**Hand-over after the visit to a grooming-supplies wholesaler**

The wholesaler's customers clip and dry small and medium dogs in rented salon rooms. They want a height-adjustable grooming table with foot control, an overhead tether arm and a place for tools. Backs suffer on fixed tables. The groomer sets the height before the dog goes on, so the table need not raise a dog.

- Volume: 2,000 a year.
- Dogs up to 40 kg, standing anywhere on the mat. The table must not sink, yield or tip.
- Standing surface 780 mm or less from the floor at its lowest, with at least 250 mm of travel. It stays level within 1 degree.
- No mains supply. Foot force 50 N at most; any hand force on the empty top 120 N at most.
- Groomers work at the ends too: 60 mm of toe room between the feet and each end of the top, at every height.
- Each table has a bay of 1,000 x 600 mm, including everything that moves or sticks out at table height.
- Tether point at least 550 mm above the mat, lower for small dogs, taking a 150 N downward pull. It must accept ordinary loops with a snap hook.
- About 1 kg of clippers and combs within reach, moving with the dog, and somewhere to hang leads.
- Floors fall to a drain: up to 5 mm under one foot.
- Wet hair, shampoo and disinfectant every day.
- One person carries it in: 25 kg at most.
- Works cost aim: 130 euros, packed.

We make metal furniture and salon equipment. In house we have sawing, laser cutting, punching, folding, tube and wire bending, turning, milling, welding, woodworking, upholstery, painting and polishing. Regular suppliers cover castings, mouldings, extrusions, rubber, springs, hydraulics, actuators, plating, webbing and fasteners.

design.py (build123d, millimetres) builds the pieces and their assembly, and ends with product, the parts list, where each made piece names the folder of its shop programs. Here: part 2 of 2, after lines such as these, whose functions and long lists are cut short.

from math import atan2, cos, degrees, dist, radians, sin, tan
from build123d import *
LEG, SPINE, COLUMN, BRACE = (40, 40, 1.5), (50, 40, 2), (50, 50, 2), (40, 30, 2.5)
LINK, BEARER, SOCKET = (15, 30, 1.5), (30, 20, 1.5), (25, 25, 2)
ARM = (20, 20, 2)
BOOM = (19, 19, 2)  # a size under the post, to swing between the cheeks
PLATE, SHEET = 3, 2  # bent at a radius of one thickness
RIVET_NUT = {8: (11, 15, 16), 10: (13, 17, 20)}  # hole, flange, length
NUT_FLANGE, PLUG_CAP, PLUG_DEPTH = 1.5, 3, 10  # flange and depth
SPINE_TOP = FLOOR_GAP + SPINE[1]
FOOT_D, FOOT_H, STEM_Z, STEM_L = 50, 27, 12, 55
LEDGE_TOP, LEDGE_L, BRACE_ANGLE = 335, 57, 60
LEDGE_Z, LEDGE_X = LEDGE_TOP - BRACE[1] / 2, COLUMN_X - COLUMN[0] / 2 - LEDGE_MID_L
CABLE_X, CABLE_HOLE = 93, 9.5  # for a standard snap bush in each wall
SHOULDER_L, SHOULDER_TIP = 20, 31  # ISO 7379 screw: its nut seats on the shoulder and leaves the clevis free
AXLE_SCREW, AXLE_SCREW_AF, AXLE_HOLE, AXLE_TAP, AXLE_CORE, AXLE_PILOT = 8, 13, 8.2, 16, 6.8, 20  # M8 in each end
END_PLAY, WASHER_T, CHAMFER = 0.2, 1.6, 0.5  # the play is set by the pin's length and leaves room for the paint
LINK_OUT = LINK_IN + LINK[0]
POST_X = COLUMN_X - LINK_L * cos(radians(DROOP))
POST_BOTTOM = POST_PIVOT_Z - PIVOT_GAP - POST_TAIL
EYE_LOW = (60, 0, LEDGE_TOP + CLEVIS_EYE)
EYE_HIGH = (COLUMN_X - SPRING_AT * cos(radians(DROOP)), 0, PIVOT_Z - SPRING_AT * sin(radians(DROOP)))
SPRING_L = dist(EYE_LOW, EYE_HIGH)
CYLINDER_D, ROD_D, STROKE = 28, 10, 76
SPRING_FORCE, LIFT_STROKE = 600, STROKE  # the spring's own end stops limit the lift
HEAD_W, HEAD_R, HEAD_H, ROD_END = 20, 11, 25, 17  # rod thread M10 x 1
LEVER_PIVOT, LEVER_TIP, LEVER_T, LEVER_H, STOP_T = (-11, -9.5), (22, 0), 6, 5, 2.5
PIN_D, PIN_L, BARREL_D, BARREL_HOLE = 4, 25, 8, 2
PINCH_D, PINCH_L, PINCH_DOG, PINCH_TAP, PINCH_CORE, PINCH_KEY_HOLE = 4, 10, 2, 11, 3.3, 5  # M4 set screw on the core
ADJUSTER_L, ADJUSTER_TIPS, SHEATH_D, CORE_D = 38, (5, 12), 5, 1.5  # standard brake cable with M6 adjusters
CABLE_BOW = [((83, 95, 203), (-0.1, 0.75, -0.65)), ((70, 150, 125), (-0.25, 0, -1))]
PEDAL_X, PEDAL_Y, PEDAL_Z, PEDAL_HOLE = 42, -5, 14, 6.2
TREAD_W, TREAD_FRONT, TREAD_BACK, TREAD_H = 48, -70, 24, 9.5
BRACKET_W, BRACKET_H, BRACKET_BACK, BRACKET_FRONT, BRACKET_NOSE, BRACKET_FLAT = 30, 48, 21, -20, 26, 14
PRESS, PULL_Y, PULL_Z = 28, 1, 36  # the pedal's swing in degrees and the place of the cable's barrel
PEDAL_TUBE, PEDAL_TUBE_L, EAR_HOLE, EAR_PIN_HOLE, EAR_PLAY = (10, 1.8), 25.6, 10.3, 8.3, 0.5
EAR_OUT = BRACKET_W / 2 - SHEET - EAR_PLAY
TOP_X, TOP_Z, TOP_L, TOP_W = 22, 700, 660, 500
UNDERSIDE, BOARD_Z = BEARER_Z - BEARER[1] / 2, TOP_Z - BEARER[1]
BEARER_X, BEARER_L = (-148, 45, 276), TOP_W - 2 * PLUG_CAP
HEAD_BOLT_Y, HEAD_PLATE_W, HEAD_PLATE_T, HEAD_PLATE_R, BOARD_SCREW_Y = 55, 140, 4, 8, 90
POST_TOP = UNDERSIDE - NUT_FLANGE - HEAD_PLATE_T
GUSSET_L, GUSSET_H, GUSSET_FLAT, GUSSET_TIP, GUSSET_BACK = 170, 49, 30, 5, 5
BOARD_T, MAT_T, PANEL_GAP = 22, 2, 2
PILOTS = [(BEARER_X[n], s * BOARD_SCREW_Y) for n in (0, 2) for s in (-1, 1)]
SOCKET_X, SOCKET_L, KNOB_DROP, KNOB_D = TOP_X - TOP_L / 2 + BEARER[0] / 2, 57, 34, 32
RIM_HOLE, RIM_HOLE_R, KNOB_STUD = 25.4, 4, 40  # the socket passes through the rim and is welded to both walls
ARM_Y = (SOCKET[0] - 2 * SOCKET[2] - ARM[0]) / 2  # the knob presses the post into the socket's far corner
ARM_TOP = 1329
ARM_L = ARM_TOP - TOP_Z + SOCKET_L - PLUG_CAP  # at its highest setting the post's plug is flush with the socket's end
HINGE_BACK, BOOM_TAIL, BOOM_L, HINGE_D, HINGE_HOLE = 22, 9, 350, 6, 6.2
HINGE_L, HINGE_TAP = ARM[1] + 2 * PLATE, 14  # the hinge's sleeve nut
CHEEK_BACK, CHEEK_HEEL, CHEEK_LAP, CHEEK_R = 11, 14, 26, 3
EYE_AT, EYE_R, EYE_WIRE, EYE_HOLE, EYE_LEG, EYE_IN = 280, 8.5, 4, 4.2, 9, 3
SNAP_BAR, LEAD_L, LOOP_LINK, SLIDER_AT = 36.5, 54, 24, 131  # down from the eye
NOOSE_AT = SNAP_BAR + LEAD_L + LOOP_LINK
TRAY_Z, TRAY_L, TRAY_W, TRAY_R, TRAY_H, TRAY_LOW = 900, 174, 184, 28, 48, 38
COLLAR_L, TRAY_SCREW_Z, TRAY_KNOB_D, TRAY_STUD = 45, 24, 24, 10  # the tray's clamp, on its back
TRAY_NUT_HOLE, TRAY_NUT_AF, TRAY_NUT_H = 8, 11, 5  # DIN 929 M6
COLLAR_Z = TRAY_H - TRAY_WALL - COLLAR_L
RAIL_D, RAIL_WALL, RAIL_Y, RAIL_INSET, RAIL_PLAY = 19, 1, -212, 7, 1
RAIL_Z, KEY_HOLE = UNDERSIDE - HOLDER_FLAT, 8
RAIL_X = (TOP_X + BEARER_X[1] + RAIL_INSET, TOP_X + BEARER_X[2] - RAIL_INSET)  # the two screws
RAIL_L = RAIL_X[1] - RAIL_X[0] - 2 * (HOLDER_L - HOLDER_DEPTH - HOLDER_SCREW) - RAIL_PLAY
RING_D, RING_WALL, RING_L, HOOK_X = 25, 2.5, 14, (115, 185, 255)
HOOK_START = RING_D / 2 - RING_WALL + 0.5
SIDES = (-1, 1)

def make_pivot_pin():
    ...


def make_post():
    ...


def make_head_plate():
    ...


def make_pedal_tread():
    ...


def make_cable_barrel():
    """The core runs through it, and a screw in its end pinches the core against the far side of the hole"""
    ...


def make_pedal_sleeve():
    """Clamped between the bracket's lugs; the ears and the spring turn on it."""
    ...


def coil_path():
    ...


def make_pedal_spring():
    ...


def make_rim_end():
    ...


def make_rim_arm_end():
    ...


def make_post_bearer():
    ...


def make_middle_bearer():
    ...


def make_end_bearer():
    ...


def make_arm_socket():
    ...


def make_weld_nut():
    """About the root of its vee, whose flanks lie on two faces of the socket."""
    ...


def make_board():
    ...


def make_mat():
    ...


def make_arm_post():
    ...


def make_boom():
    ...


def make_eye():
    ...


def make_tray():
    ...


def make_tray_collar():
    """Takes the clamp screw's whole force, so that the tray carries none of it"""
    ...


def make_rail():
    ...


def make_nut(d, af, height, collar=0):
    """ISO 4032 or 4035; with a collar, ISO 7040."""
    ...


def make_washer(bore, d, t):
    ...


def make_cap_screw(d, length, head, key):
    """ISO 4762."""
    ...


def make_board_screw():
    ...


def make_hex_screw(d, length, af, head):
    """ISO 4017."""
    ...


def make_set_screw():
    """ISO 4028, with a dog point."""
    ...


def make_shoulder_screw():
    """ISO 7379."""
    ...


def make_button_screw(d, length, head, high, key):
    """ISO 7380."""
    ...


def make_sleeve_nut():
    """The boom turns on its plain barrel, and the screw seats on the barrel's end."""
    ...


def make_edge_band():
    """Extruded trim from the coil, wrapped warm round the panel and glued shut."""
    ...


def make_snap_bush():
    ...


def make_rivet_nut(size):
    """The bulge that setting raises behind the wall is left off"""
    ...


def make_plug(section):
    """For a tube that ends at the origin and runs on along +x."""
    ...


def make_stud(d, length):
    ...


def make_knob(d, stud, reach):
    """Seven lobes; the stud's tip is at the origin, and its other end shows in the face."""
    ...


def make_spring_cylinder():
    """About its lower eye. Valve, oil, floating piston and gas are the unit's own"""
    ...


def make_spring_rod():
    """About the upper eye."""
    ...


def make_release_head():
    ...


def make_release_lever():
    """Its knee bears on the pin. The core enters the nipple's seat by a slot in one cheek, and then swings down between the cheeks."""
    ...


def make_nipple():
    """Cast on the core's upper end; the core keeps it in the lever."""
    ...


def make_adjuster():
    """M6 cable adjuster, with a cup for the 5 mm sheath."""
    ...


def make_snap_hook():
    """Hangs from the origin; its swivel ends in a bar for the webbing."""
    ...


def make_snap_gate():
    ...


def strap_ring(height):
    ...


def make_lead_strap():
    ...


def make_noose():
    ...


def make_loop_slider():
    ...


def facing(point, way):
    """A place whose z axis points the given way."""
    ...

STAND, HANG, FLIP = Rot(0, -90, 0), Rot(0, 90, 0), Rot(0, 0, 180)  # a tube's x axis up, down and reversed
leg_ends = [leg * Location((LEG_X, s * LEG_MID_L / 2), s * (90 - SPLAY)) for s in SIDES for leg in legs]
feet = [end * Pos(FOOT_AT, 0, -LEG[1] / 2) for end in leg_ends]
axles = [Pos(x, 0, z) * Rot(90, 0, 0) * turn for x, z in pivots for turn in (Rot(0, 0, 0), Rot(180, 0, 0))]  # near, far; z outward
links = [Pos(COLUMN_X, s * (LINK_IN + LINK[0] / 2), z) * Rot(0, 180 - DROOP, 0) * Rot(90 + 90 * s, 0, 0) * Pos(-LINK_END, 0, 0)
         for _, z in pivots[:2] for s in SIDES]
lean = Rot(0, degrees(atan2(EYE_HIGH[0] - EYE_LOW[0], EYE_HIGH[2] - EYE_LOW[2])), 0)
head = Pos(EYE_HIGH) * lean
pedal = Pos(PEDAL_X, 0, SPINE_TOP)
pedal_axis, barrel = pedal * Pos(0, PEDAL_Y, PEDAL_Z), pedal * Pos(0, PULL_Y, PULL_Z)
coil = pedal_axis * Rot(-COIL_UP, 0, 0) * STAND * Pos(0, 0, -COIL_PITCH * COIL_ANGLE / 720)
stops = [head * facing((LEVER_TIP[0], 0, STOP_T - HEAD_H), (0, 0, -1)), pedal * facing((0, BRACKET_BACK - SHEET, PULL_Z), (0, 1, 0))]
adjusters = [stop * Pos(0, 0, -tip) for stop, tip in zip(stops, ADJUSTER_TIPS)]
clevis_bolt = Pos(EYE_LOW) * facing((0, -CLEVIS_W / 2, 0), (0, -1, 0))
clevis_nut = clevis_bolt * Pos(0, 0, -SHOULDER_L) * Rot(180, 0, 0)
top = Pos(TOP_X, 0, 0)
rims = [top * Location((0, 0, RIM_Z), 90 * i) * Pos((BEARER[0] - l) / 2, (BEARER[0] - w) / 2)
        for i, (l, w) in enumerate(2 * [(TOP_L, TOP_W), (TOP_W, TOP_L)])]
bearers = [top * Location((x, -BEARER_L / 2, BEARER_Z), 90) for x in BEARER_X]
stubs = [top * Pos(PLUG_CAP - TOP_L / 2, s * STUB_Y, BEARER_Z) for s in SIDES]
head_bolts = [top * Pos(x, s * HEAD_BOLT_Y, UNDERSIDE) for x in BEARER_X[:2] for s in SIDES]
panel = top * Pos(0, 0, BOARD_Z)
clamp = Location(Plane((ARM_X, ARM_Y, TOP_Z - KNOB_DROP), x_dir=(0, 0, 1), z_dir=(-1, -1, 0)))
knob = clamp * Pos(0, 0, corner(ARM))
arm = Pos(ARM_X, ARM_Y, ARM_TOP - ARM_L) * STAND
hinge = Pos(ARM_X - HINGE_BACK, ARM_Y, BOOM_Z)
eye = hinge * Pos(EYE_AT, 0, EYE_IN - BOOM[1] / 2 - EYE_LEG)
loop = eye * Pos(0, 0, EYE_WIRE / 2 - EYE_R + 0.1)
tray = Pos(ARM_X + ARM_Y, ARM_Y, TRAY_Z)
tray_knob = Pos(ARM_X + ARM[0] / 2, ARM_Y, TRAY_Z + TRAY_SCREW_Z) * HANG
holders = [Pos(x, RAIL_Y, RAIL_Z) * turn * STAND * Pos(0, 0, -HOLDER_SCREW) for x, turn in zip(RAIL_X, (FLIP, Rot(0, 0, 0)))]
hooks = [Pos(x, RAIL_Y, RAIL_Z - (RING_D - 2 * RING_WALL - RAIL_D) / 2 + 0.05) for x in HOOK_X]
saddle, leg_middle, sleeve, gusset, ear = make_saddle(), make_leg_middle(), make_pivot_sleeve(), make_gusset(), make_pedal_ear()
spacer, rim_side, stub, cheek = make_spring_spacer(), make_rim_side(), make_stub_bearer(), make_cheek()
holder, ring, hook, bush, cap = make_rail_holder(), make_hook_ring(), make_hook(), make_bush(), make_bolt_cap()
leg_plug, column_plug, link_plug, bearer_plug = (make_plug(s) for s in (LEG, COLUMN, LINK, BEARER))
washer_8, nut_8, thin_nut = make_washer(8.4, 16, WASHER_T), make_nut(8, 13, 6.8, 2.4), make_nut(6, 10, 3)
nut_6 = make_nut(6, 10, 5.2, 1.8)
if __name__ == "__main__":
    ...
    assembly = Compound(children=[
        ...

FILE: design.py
        *[a * make_pivot_pin() for a in axles[::2]],  # Pivot pin
        *[a * Pos(0, 0, LINK_OUT) * washer_8 for a in axles],  # Pivot washer
        *[a * Pos(0, 0, LINK_OUT + WASHER_T) * make_hex_screw(AXLE_SCREW, 16, AXLE_SCREW_AF, 5.3) for a in axles],  # Pivot screw
        *[a * Pos(0, 0, LINK_OUT + END_PLAY) * cap for a in axles],  # Bolt cap
        *[a * Pos(0, 0, HEAD_W / 2 + END_PLAY) * spacer for a in axles[8:]],  # Spring spacer
        Pos(POST_X, 0, POST_BOTTOM) * STAND * make_post(),  # Post-1
        *[Pos(POST_X - GUSSET_BACK, s * (COLUMN[0] + PLATE) / 2 + PLATE / 2, POST_TOP) * Rot(90, 0, 0) * gusset for s in SIDES],  # Gusset
        top * Pos(0, 0, POST_TOP) * make_head_plate(),  # Head plate-1
        Pos(EYE_LOW) * lean * make_spring_cylinder(),  # Spring cylinder-1
        head * make_spring_rod(),  # Spring rod-1
        head * Pos(0, 0, LEVER_PIVOT[1] - LEVER_H / 2 - PIN_L) * make_stud(PIN_D, PIN_L),  # Release pin-1
        head * Pos(0, 0, -HEAD_H - 5) * make_nut(10, 16, 5),  # Jam nut-1
        head * make_release_head(),  # Release head-1
        head * make_release_lever(),  # Release lever-1
        head * Pos(LEVER_TIP[0], 0, LEVER_TIP[1]) * make_nipple(),  # Cable nipple-1
        barrel * make_cable_barrel(),  # Cable barrel-1
        barrel * Pos(-CORE_D / 2 - PINCH_L, 0, 0) * STAND * make_set_screw(),  # Pinch screw-1
        *[facing((CABLE_X, 0, LEDGE_Z + s * BRACE[1] / 2), (0, 0, -s)) * make_snap_bush() for s in SIDES],  # Cable bush
        *[a * make_adjuster() for a in adjusters],  # Cable adjuster
        *[s * Pos(0, 0, z) * thin_nut for s, t in zip(stops, (STOP_T, SHEET)) for z in (-3, t)],  # Adjuster nut
        clevis_bolt * make_shoulder_screw(),  # Clevis bolt-1
        clevis_nut * make_washer(6.4, 12, WASHER_T),  # Clevis washer-1
        clevis_nut * Pos(0, 0, WASHER_T) * nut_6,  # Clevis nut-1
        pedal * Pos(0, TREAD_BACK, BRACKET_H + SHEET) * Rot(0, 180, 0) * make_pedal_tread(),  # Pedal tread-1
        *[pedal_axis * Location(Plane.YZ.offset(x)) * ear for x in (-EAR_OUT, EAR_OUT - SHEET)],  # Pedal ear
        pedal_axis * Pos(-PEDAL_TUBE_L / 2, 0, 0) * make_pedal_sleeve(),  # Pedal sleeve-1
        coil * make_pedal_spring(),  # Pedal spring-1
        pedal_axis * facing((-BRACKET_W / 2, 0, 0), (-1, 0, 0)) * make_cap_screw(6, 40, 10, 5),  # Pedal bolt-1
        pedal_axis * facing((BRACKET_W / 2, 0, 0), (1, 0, 0)) * nut_6,  # Pedal nut-1
        *[r * rim_side for r in rims[::2]],  # Rim side
        rims[1] * make_rim_end(),  # Rim end-1
        rims[3] * make_rim_arm_end(),  # Rim arm end-1
        bearers[0] * make_post_bearer(),  # Post bearer-1
        bearers[1] * make_middle_bearer(),  # Middle bearer-1
        bearers[2] * make_end_bearer(),  # End bearer-1
        *[s * stub for s in stubs],  # Stub bearer
        *[place * bearer_plug for place in bearers + [b * Pos(BEARER_L, 0, 0) * FLIP for b in bearers] + stubs],  # Bearer plug
        Pos(SOCKET_X, 0, TOP_Z) * HANG * make_arm_socket(),  # Arm socket-1
        clamp * Pos(0, 0, (SOCKET[0] / 2 + ARM_Y) * 2 ** 0.5) * make_weld_nut(),  # Weld nut-1
        *[b * make_rivet_nut(8) for b in head_bolts],  # Top rivet nut
        *[b * Pos(0, 0, -NUT_FLANGE - HEAD_PLATE_T) * Rot(180, 0, 0) * make_cap_screw(8, 20, 13, 6) for b in head_bolts],  # Top bolt
        panel * make_board(),  # Board-1
        panel * Pos(0, 0, BOARD_T) * make_mat(),  # Mat-1
        panel * make_edge_band(),  # Edge band-1
        *[top * facing((x, y, BOARD_Z - BEARER[2]), (0, 0, -1)) * make_board_screw() for x, y in PILOTS],  # Board screw
        Pos((RAIL_X[0] + RAIL_X[1] - RAIL_L) / 2, RAIL_Y, RAIL_Z) * make_rail(),  # Rail-1
        *[h * holder for h in holders],  # Rail holder

        *[Pos(x, RAIL_Y, UNDERSIDE + BEARER[2]) * make_cap_screw(4, 10, 7, 3) for x in RAIL_X],  # Rail screw
        *[h * Pos(-RING_L / 2, 0, 0) * ring for h in hooks],  # Hook ring
        *[h * Pos(0, 0, -HOOK_START) * hook for h in hooks],  # Hook
        knob * make_knob(KNOB_D, 8, KNOB_STUD),  # Arm knob-1
        knob * make_stud(8, KNOB_STUD + KNOB_D / 2),  # Arm knob stud-1
        arm * make_arm_post(),  # Arm post-1
        arm * make_plug(ARM),  # Arm plug-1
        *[hinge * Pos(0, s * (ARM[1] + PLATE) / 2 + PLATE / 2, 0) * Rot(90, 0, 0) * cheek for s in SIDES],  # Cheek
        hinge * facing((0, -HINGE_L / 2, 0), (0, -1, 0)) * make_sleeve_nut(),  # Hinge nut-1

        hinge * facing((0, HINGE_L / 2, 0), (0, 1, 0)) * make_button_screw(4, 10, 7.6, 2.2, 2.5),  # Hinge screw-1
        hinge * Pos(-BOOM_TAIL, 0, 0) * make_boom(),  # Boom-1
        hinge * Pos(BOOM_L - BOOM_TAIL, 0, 0) * FLIP * make_plug(BOOM),  # Boom plug-1
        eye * make_eye(),  # Eye-1
        loop * make_snap_hook(),  # Snap hook-1
        loop * make_snap_gate(),  # Snap gate-1
        loop * Pos(0, 0, -SNAP_BAR) * make_lead_strap(),  # Lead strap-1
        loop * Pos(0, 0, LOOP_LINK / 2 - NOOSE_AT) * strap_ring(LOOP_LINK),  # Loop link-1
        loop * Pos(0, 0, -NOOSE_AT) * make_noose(),  # Noose-1
        loop * Pos(0, 0, -SLIDER_AT) * make_loop_slider(),  # Loop slider-1
        tray * make_tray(),  # Tray-1
        tray * Pos(0, 0, COLLAR_Z) * STAND * make_tray_collar(),  # Tray collar-1
        tray * Pos(SOCKET[0] / 2, 0, TRAY_SCREW_Z) * HANG * make_nut(6, TRAY_NUT_AF, TRAY_NUT_H),  # Tray nut-1
        tray_knob * make_knob(TRAY_KNOB_D, 6, TRAY_STUD),  # Tray knob-1
        tray_knob * make_stud(6, TRAY_STUD + TRAY_KNOB_D / 2),  # Tray knob stud-1
    ])

    def made(name, material, finish, **more):
        return {name: {"folder": name.lower().replace(" ", "_"), "material": material, "finish": finish, **more}}

    def bought(name, finish, material, *pieces, **more):
        return {piece: {"bought": name, "finish": finish, "material": material, **more} for piece in pieces}

    def thread(male, d, pitch, z0, z1):
        return [{"male": male, "d": d, "pitch": pitch, "from": [0, 0, z0], "to": [0, 0, z1]}]

    def each(name, *numbers):
        return [f"{name}-{n}" for n in numbers]

    def put(copies, way=None, travel=60, **more):
        copies = [copies] if isinstance(copies, str) else copies
        return {"put": copies, **({"from": list(way), "travel": travel} if way else {}), **more}

    def group(name, *steps):
        return {"group": name, "steps": list(steps)}

    def xyz(place, *point):
        return list((place * Pos(*point or (0, 0, 0))).position)

    def way(place, *direction):
        return list(Vector(xyz(place, *direction)) - place.position)

    CABLE_RATIO = (PULL_Z - PEDAL_Z) / (LEVER_TIP[0] - LEVER_PIVOT[0])
    FOLD = 270 + degrees((HINGE_BACK - ARM[0] / 2 - BOOM[1] / 2) / (BOOM_L - BOOM_TAIL))
    X, Y, Z, NX, NY, NZ = [1, 0, 0], [0, 1, 0], [0, 0, 1], [-1, 0, 0], [0, -1, 0], [0, 0, -1]
    STEEL, STAINLESS, ZINC, BLACK = "mild steel S235", "stainless steel 304", "zinc steel", "black plastic"
    leg_end_names = each("Leg end left", 1, 2) + each("Leg end right", 1, 2)
    link_names = each("Upper link", 1, 2) + each("Lower link", 1, 2)
    bearer_names = ["Post bearer-1", "Middle bearer-1", "End bearer-1"]
    rim_names = ["Rim side-1", "Rim end-1", "Rim side-2", "Rim arm end-1"]
    loop_names = ["Snap hook-1", "Snap gate-1", "Lead strap-1", "Loop link-1", "Noose-1", "Loop slider-1"]
    # The height is set with the top empty: the spring only balances it. Locked, the oil holds 5.5 times the spring's force
    GAS_SPRING = (f"lockable gas spring 10/28, rigid lock, stroke {STROKE}, {SPRING_L + LIFT_STROKE:.0f} between eyes, "
                  f"{SPRING_FORCE} N rising 40 %, pin release, throttled valve, end stop for 3300 N")
    RELEASE, LOOP = "cable release head M10x1, eye 12", "grooming loop 15 x 490 with trigger snap"
    PATCH = " with locking patch"
    FOOT, BOWDEN = "levelling foot 50, stem M10", "Bowden cable 1.5 in a 5 mm sheath, with barrel nipple"

    def pivot_sets(*ns):
        return [*each("Pivot pin", *ns), *(f"{part}-{2 * n - k}" for part in ("Pivot washer", "Pivot screw", "Bolt cap") for n in ns for k in (1, 0))]

    def link_set(n):
        return [link_names[n], *each("Link plug", 2 * n + 1, 2 * n + 2)]

    def bushed(*ns):
        return [put(each("Bush", *(2 * n - 1 for n in ns)), NY, 20), put(each("Bush", *(2 * n for n in ns)), Y, 20), put(each("Pivot pin", *ns), NY, 90)]

    sheath = [["rod", xyz(adjusters[0], 0, 0, ADJUSTER_L - 5), way(stops[0], 0, 0, 1)],
              ["base", [CABLE_X, 0, LEDGE_TOP + 5], NZ], ["base", [CABLE_X, 0, LEDGE_TOP - BRACE[1] - 5], NZ],
              *(["base", *bow] for bow in CABLE_BOW),
              ["base", xyz(adjusters[1], 0, 0, ADJUSTER_L - 5), NY]]

    product = {
        "name": "Pet grooming table with gas-spring lift",
        "yearly": 2000,
        "pieces": {
            **{k: v for name in (
                "Spine", "Column", "Ledge", "Brace", "Saddle", "Clevis", "Pedal bracket", "Pedal hood", "Pivot sleeve", "Leg middle", "Leg end left",
                "Leg end right", "Upper link", "Lower link", "Post", "Gusset", "Head plate", "Pedal tread", "Pedal ear", "Rim side",
                "Rim end", "Rim arm end", "Post bearer", "Middle bearer", "End bearer", "Stub bearer", "Arm socket", "Weld nut")
               for k, v in made(name, STEEL, "white paint").items()},
            **{k: v for name in ("Arm post", "Cheek", "Boom", "Eye", "Rail", "Hook ring", "Hook")
               for k, v in made(name, STAINLESS, "stainless steel").items()},
            **{k: v for name in ("Crush tube", "Pedal sleeve", "Cable barrel", "Tray collar") for k, v in made(name, STEEL, ZINC).items()},
            **made("Pivot pin", "steel C45", ZINC),
            **made("Rail holder", "stainless steel 303", "stainless steel"),
            **made("Spring spacer", "acetal (POM)", BLACK),
            **made("Pedal spring", "stainless spring steel 301", "stainless steel", flexible=True),
            **made("Board", "plywood", "plywood"),
            **made("Mat", "rubber NBR", "#2e2b2d rubber"),
            **made("Tray", "ABS", BLACK),
            **bought(GAS_SPRING, "black paint", "steel", "Spring cylinder"),
            **bought(GAS_SPRING, "chrome", "steel", "Spring rod", threads=thread(True, ROD_D, 1, -ROD_END, -ROD_END - 14)),
            **bought(GAS_SPRING, "chrome", "steel", "Release pin"),
            **bought(RELEASE, "dark grey paint", "aluminium", "Release head", threads=thread(False, ROD_D, 1, -HEAD_H, -ROD_END)),
            **bought(RELEASE, ZINC, "steel", "Release lever"),
            **bought(BOWDEN, ZINC, "steel", "Cable nipple"),
            **bought("lipped PVC edge trim for 24 mm panels, from the coil", BLACK, "PVC", "Edge band"),
            **bought("ISO 7379 shoulder screw 8x20, M6", "stainless steel", STAINLESS, "Clevis bolt",
                     threads=thread(True, 6, 1, -SHOULDER_TIP, -SHOULDER_L)),
            **bought("sleeve nut M4, barrel 6x26, button head", "stainless steel", STAINLESS, "Hinge nut",
                     threads=thread(False, 4, 0.7, -HINGE_L, HINGE_TAP - HINGE_L)),
            **bought("ISO 4028 dog-point set screw M4x10", ZINC, "steel", "Pinch screw", threads=thread(True, PINCH_D, 0.7, PINCH_DOG - PINCH_L, 0)),
            **bought("snap bush for a 9.5 hole, bore 6.4", "white plastic", "PA6", "Cable bush"),
            **bought("cable adjuster M6", ZINC, "steel", "Cable adjuster", threads=thread(True, 6, 1, 0, 24)),
            **bought(LOOP, "chrome", "zinc", "Snap hook", "Loop link"),
            **bought(LOOP, "chrome", "spring steel", "Snap gate", flexible=True),
            **bought(LOOP, "black fabric", "fabric", "Lead strap", "Noose"),
            **bought(LOOP, BLACK, "acetal", "Loop slider"),
            **bought(FOOT, BLACK, "PA6", "Foot pad"),
            **bought(FOOT, ZINC, "steel", "Foot stem", threads=thread(True, 10, 1.5, STEM_L, FOOT_H - STEM_Z)),
            **bought("star knob 32, stud M8x40", BLACK, "PA6", "Arm knob"),
            **bought("star knob 32, stud M8x40", ZINC, "steel", "Arm knob stud", threads=thread(True, 8, 1.25, 0, KNOB_STUD)),
            **bought("star knob 24, stud M6x10", BLACK, "PA6", "Tray knob"),
            **bought("star knob 24, stud M6x10", ZINC, "steel", "Tray knob stud", threads=thread(True, 6, 1, 0, TRAY_STUD)),
            **{k: v for name, s in (("Leg", LEG), ("Column", COLUMN), ("Link", LINK), ("Bearer", BEARER), ("Arm", ARM), ("Boom", BOOM))
               for k, v in bought("ribbed tube plug {}x{}x{}".format(*s), BLACK, "LDPE", f"{name} plug").items()},
            **bought("domed cap for M8 hexagons", "white plastic", "LDPE", "Bolt cap"),
            **bought("ISO 3547 flanged bush 12x14x12, PTFE-lined", "bronze", "phosphor bronze", "Bush"),
            **bought("rivet nut M10", ZINC, "steel", "Foot rivet nut", threads=thread(False, 10, 1.5, -NUT_FLANGE, RIVET_NUT[10][2] - NUT_FLANGE)),
            **bought("rivet nut M8", ZINC, "steel", "Top rivet nut", threads=thread(False, 8, 1.25, -NUT_FLANGE, RIVET_NUT[8][2] - NUT_FLANGE)),
            **bought("DIN 929 weld nut M6", ZINC, STEEL, "Tray nut", threads=thread(False, 6, 1, 0, TRAY_NUT_H)),  # plated with its collar
            "Jam nut": {"bought": "ISO4035 M10x1", "finish": "brass"},
            "Hinge screw": {"bought": "ISO7380 M4x10" + PATCH, "finish": "stainless steel"},
            **{name: {"bought": size, "finish": ZINC} for name, size in {
                "Foot lock nut": "ISO4032 M10", "Leg washer": "ISO7089 M8", "Leg bolt": "ISO4762 M8x55", "Leg nut": "ISO7040 M8",
                "Pivot washer": "ISO7089 M8", "Pivot screw": "ISO4017 M8x16" + PATCH, "Adjuster nut": "ISO4035 M6",
                "Clevis washer": "ISO7089 M6", "Clevis nut": "ISO7040 M6", "Pedal bolt": "ISO4762 M6x40",
                "Pedal nut": "ISO7040 M6", "Top bolt": "ISO4762 M8x20" + PATCH, "Board screw": "TAPPING 4.2x19",
                "Rail screw": "ISO4762 M4x10" + PATCH}.items()},
        },
        "bodies": {
            "base": ["Spine-1"],
            "upper links": link_set(0) + link_set(1) + pivot_sets(1, 3, 5) + each("Spring spacer", 1, 2),
            "lower links": link_set(2) + link_set(3) + pivot_sets(2, 4),
            "table": ["Post-1", "Column plug-2", "Head plate-1", "Arm socket-1", "Weld nut-1", "Board-1", "Mat-1", "Edge band-1", "Rail-1",
                      *rim_names, *bearer_names,
                      *each("Pivot sleeve", 3, 4), *each("Bush", 5, 6, 7, 8), *each("Bearer plug", *range(1, 9)),
                      *(c for n in ("Gusset", "Stub bearer", "Rail holder", "Rail screw") for c in each(n, 1, 2)),
                      *(c for n in ("Top rivet nut", "Top bolt", "Board screw") for c in each(n, 1, 2, 3, 4))],
            "cylinder": ["Spring cylinder-1"],
            "rod": ["Spring rod-1", "Jam nut-1", "Release head-1", "Cable adjuster-1", *each("Adjuster nut", 1, 2)],
            "lever": ["Release lever-1", "Cable nipple-1"],
            "pin": ["Release pin-1"],
            "pedal": ["Pedal tread-1", "Cable barrel-1", "Pinch screw-1", *each("Pedal ear", 1, 2)],
            "arm knob": ["Arm knob-1", "Arm knob stud-1"],
            "arm": ["Arm post-1", "Arm plug-1", "Hinge screw-1", "Hinge nut-1", *each("Cheek", 1, 2)],
            "boom": ["Boom-1", "Boom plug-1", "Eye-1"],
            "loop": loop_names,
            "tray": ["Tray collar-1", "Tray nut-1", "Tray-1"],
            "tray knob": ["Tray knob-1", "Tray knob stud-1"],
            **{f"foot {n}": [f"Foot pad-{n}", f"Foot stem-{n}", f"Foot lock nut-{n}"] for n in (1, 2, 3, 4)},
            **{f"hook {n}": [f"Hook ring-{n}", f"Hook-{n}"] for n in (1, 2, 3)},
        },
        "joins": [
            # MIG on the painted frames, TIG on stainless
            *[[a, b, "weld"] for a, others in {
                "Spine-1": ["Column-1", "Brace-1", "Pedal bracket-1", "Pedal hood-1", *each("Saddle", 1, 2)],
                "Ledge-1": ["Column-1", "Brace-1", "Clevis-1"],
                "Column-1": each("Pivot sleeve", 1, 2),
                "Leg middle-1": leg_end_names[::2], "Leg middle-2": leg_end_names[1::2],
                "Post-1": ["Head plate-1", *each("Gusset", 1, 2), *each("Pivot sleeve", 3, 4)],
                "Head plate-1": each("Gusset", 1, 2),
                "Pedal tread-1": each("Pedal ear", 1, 2),
                **{side: rim_names[1::2] + bearer_names for side in rim_names[::2]},
                **{s: ["Rim arm end-1", "Post bearer-1"] for s in each("Stub bearer", 1, 2)},
                "Arm socket-1": ["Rim arm end-1", "Weld nut-1"],
                "Arm post-1": each("Cheek", 1, 2), "Boom-1": ["Eye-1"], "Tray collar-1": ["Tray nut-1"],
                **{f"Hook ring-{n}": [f"Hook-{n}"] for n in (1, 2, 3)}}.items() for b in others],
            *[[f"Leg plug-{i}", end, "press"] for i, end in enumerate(leg_end_names, 1)],
            *[[f"Foot rivet nut-{i}", end, "crimp"] for i, end in enumerate(leg_end_names, 1)],
            *[[f"Top rivet nut-{i + 1}", bearer_names[i // 2], "crimp"] for i in range(4)],
            *[[c, link_names[n], "press"] for n in range(4) for c in link_set(n)[1:]],
            *[[f"Bearer plug-{i}", tube, "press"] for i, tube in enumerate(2 * bearer_names + each("Stub bearer", 1, 2), 1)],
            *[[f"Bush-{n}", f"Pivot sleeve-{(n + 1) // 2}", "press"] for n in range(1, 9)],
            *[[f"Bolt cap-{n}", f"Pivot screw-{n}", "press"] for n in range(1, 11)],
            *[[c, "Ledge-1", "snap"] for c in each("Cable bush", 1, 2)],
            ["Column plug-1", "Column-1", "press"], ["Column plug-2", "Post-1", "press"],
            ["Arm plug-1", "Arm post-1", "press"], ["Boom plug-1", "Boom-1", "press"],
            ["Mat-1", "Board-1", "glue"], ["Edge band-1", "Board-1", "glue"], ["Edge band-1", "Mat-1", "glue"],
            ["Tray-1", "Tray collar-1", "rests"],
        ],
        "joints": [
            {"name": "lift", "type": "hinge", "on": "base", "moves": "upper links", "at": xyz(axles[0]), "axis": Y},
            {"name": "lower pivot", "type": "hinge", "on": "base", "moves": "lower links", "at": xyz(axles[2]), "axis": Y},
            {"name": "post pivot", "type": "hinge", "on": "upper links", "moves": "table", "at": xyz(axles[4]), "axis": Y},
            {"name": "spring eye", "type": "hinge", "on": "base", "moves": "cylinder", "at": list(EYE_LOW), "axis": Y},
            {"name": "stroke", "type": "slide", "on": "cylinder", "moves": "rod", "at": list(EYE_HIGH), "axis": way(head, *Z), "range": [0, LIFT_STROKE],
             "after": {"pedal": PRESS}, "holds_by": ["Spring cylinder-1", "Spring rod-1"]},
            {"name": "pedal", "type": "hinge", "on": "base", "moves": "pedal", "at": xyz(pedal_axis), "axis": X, "range": [0, PRESS]},
            {"name": "release", "type": "hinge", "on": "rod", "moves": "lever", "at": xyz(head, LEVER_PIVOT[0], 0, LEVER_PIVOT[1]), "axis": Y,
             "range": [0, PRESS * CABLE_RATIO]},
            {"name": "valve", "type": "slide", "on": "rod", "moves": "pin", "at": list(EYE_HIGH), "axis": way(head, *NZ), "range": [0, 4]},
            {"name": "arm clamp", "type": "screw", "on": "table", "moves": "arm knob", "at": xyz(knob), "axis": way(knob, *Z), "pitch": 1.25,
             "range": [0, 11 * 360], "comes_out": True},
            {"name": "arm height", "type": "slide", "on": "table", "moves": "arm", "at": xyz(clamp), "axis": Z,
             "range": [TOP_Z - TRAY_Z, TOP_Z - ARM_TOP + ARM_L + 5], "after": {"arm clamp": 360, "loop": 36}, "comes_out": True,
             "holds_by": ["Arm knob stud-1", "Arm post-1"]},
            {"name": "fold", "type": "hinge", "on": "arm", "moves": "boom", "at": xyz(hinge), "axis": NY, "range": [0, FOLD], "holds_by": "hand"},
            # The loop swings every way and swivels
            {"name": "loop", "type": "hinge", "on": "boom", "moves": "loop", "at": xyz(eye, 0, 0, -EYE_R), "axis": X, "slack": True},
            {"name": "tray clamp", "type": "screw", "on": "tray", "moves": "tray knob", "at": xyz(tray_knob), "axis": X, "pitch": 1,
             "range": [0, 9 * 360], "comes_out": True},
            {"name": "tray height", "type": "slide", "on": "arm", "moves": "tray", "at": xyz(tray), "axis": Z,
             "range": [TOP_Z - TRAY_Z, ARM_TOP - CHEEK_LAP - TRAY_H - TRAY_Z], "after": {"tray clamp": 360},
             "holds_by": ["Tray knob stud-1", "Arm post-1"]},
            *[{"name": f"foot {n}", "type": "screw", "on": "base", "moves": f"foot {n}", "at": xyz(f), "axis": NZ, "pitch": 1.5,
               "range": [0, 20 * 360], "comes_out": True} for n, f in enumerate(feet, 1)],
            # The rings also slide along the rail, between its holders
            *[{"name": f"hook {n}", "type": "hinge", "on": "table", "moves": f"hook {n}", "at": xyz(h), "axis": X, "slack": True}
              for n, h in enumerate(hooks, 1)],
        ],
        "loops": [{"between": ["lower links", "table"], "at": xyz(axles[6]), "axis": Y},
                  {"between": ["rod", "upper links"], "at": list(EYE_HIGH), "axis": Y}],
        "stops": [{"joint": "stroke", "at": 0, "between": ["Spring rod-1", "Spring cylinder-1"]},
                  {"joint": "stroke", "at": LIFT_STROKE, "between": ["Spring rod-1", "Spring cylinder-1"]},
                  {"joint": "pedal", "at": 0, "between": ["Pedal tread-1", "Pedal bracket-1"]},
                  {"joint": "pedal", "at": PRESS, "between": ["Pedal ear-1", "Spine-1"]},
                  {"joint": "fold", "at": 0, "between": ["Boom-1", "Arm post-1"]}],
        "couples": [{"follows": "release", "drive": "pedal", "ratio": CABLE_RATIO, "cable": True}],
        "followers": [{"joint": "valve", "between": ["Release pin-1", "Release lever-1"], "toward": -1}],  # the spring's gas pushes the pin out
        "springs": [{"copy": "Pedal spring-1", "from": ["pedal", xyz(coil, *coil_path() @ 0)[:2] + [SPINE_TOP + BRACKET_H]],
                     "to": ["base", xyz(coil, *coil_path() @ 1)[:2] + [SPINE_TOP]]}],
        "cables": [{"d": SHEATH_D, "finish": "black plastic", "through": sheath},
                   {"d": CORE_D, "finish": "steel", "through": [["lever", xyz(head, LEVER_TIP[0], 0, LEVER_TIP[1] + 2), way(head, *NZ)], *sheath,
                                                             ["pedal", xyz(barrel, 0, -BARREL_D, 0), NY]]}],
        "order": [
            put("Spine-1"), put("Column-1", Z), put("Ledge-1", NX), put("Brace-1", NY), put("Saddle-1", NX), put("Saddle-2", X),
            put("Clevis-1", Z), put("Pedal bracket-1", Z), put("Pedal hood-1", NY), put(each("Pivot sleeve", 1, 2), NY, 70), put("Column plug-1", Z),
            put("Cable bush-1", NZ, 20), put("Cable bush-2", Z, 20), *bushed(1, 2),
            *[step for n, out in ((1, NX), (2, X)) for step in (
                group(f"leg {n}", put(f"Leg middle-{n}"),
                      *[put(leg_end_names[i - 1], way(leg_ends[i - 1], *X)) for i in (n, n + 2)],
                      *[put(f"Leg plug-{i}", way(leg_ends[i - 1], *X)) for i in (n, n + 2)],
                      put(each("Foot rivet nut", n, n + 2), NZ),
                      *[group(f"foot {i}", put([f"Foot pad-{i}", f"Foot stem-{i}"]), put(f"Foot lock nut-{i}", Z)) for i in (n, n + 2)],
                      put([f"@foot {n}", f"@foot {n + 2}"], NZ)),
                put(f"@leg {n}", out), *[put(each(part, 2 * n - 1, 2 * n), out, 70) for part in ("Crush tube", "Leg washer", "Leg bolt")],
                put(each("Leg nut", 2 * n - 1, 2 * n), [-v for v in out], 30))],
            group("post", put("Post-1"), put("Head plate-1", Z), put("Gusset-1", NY), put("Gusset-2", Y),
                  put(each("Pivot sleeve", 3, 4), NY, 70), put("Column plug-2", NZ), *bushed(3, 4)),
            *[group(f"link {n + 1}", put(link_names[n]), put(link_set(n)[1], way(links[n], *NX)), put(link_set(n)[2], way(links[n], *X)))
              for n in range(4)],
            group("spring", put(["Spring cylinder-1", "Spring rod-1", "Release pin-1"]), put("Jam nut-1", way(head, *Z)),
                  put(["Release head-1", "Release lever-1"], way(head, *Z)), put("Cable nipple-1", Y),
                  put(each("Adjuster nut", 1, 2), Y), put("Cable adjuster-1", way(head, *NZ))),
            put("@spring", NX, 80), put("Clevis bolt-1", NY), put("Clevis washer-1", Y), put("Clevis nut-1", Y),
            put("Pivot pin-5", NY, 90), put("Spring spacer-1", NY), put("Spring spacer-2", Y),

            put(["@link 2", "@link 4"], Y), put("@post", NY, 150), put(["@link 1", "@link 3"], NY),
            *[put(each(part, *range(first, 11, 2)), side) for part in ("Pivot washer", "Pivot screw", "Bolt cap") for first, side in ((1, NY), (2, Y))],
            put(each("Adjuster nut", 3, 4), Z), put("Cable adjuster-2", Y),
            group("pedal", put("Pedal tread-1"), put(each("Pedal ear", 1, 2), NZ), put("Cable barrel-1", NX),
                  put("Pedal spring-1", NZ), put("Pedal sleeve-1", NX)),
            put("@pedal", Z), put("Pedal bolt-1", NX, 45), put("Pedal nut-1", X, 15), put("Pinch screw-1", NX, 30),
            group("rail", put("Rail-1"),
                  *[step for n in (3, 2, 1) for step in (group(f"hook {n}", put(f"Hook ring-{n}"), put(f"Hook-{n}", way(hooks[0], *NZ))),
                                                         put(f"@hook {n}", NX, RAIL_L))],
                  put("Rail holder-1", NX), put("Rail holder-2", X)),
            group("top", put("Rim side-1"), put("Rim end-1", X), put("Rim arm end-1", NX), put("Rim side-2", Y), put(bearer_names, NZ),
                  put(each("Stub bearer", 1, 2), NZ), group("socket", put("Arm socket-1"), put("Weld nut-1", way(knob, *Z))), put("@socket", NZ),
                  put(each("Top rivet nut", 1, 2, 3, 4), NZ),
                  put(each("Bearer plug", 1, 2, 3), NY), put(each("Bearer plug", 4, 5, 6), Y), put(each("Bearer plug", 7, 8), NX),
                  put("@rail", NZ), put(each("Rail screw", 1, 2), Z),
                  group("panel", put("Board-1"), put("Mat-1", Z), put("Edge band-1", Z)),  # the band is wrapped on
                  put("@panel", Z),
                  put(each("Board screw", 1, 2, 3, 4), NZ)),

            put("@top", Z), put(each("Top bolt", 1, 2, 3, 4), NZ, 30),
            group("arm", put("Arm post-1"), put("Cheek-1", NY), put("Cheek-2", Y),
                  group("boom", put("Boom-1"), put("Eye-1", NZ), put("Boom plug-1", X)), put("@boom", Z),
                  put("Hinge nut-1", NY), put("Hinge screw-1", Y), put("Arm plug-1", NZ),
                  group("tray", put("Tray collar-1"), put("Tray nut-1", X), put("Tray-1", Z)), put("@tray", NZ, 320),
                  put(["Tray knob-1", "Tray knob stud-1"], X, 30)),
            put("@arm", Z, 80), put(["Arm knob-1", "Arm knob stud-1"], way(knob, *Z)), put(loop_names, path=[[0, 0, 3.2], [0, 40, 0]]),
        ],
        "show": [{"move": {"pedal": PRESS}, "seconds": 0.5}, {"move": {"stroke": LIFT_STROKE}, "seconds": 2}, {"move": {"pedal": 0}, "seconds": 0.5},
                 {"move": {"pedal": PRESS}, "seconds": 0.7}, {"move": {"stroke": 0}, "seconds": 2}, {"move": {"pedal": 0}, "seconds": 0.5}],
        "carries": [{"on": ["Mat-1"], "newtons": 450}],
        "spec": {"size": [None, TOP_W, ARM_TOP + BOOM[1]], "grams": 21800,
                 "work": [{"drive": "pedal", "by": "foot", "out": "valve", "travel": 3.5, "newtons": 150},
                          {"drive": "stroke", "by": "fluid", "out": "lift", "travel": 59.5, "newtons": 5000, "rated": SPRING_FORCE}],  # the top with 2 kg of tools
                 "loads": [{"joint": "pedal", "newtons": 500}, {"on": "Eye-1", "newtons": 150, "way": NZ}, {"on": "Tray-1", "newtons": 15, "way": NZ},
                           {"on": "Hook-2", "newtons": 20, "way": NZ}]},
    }
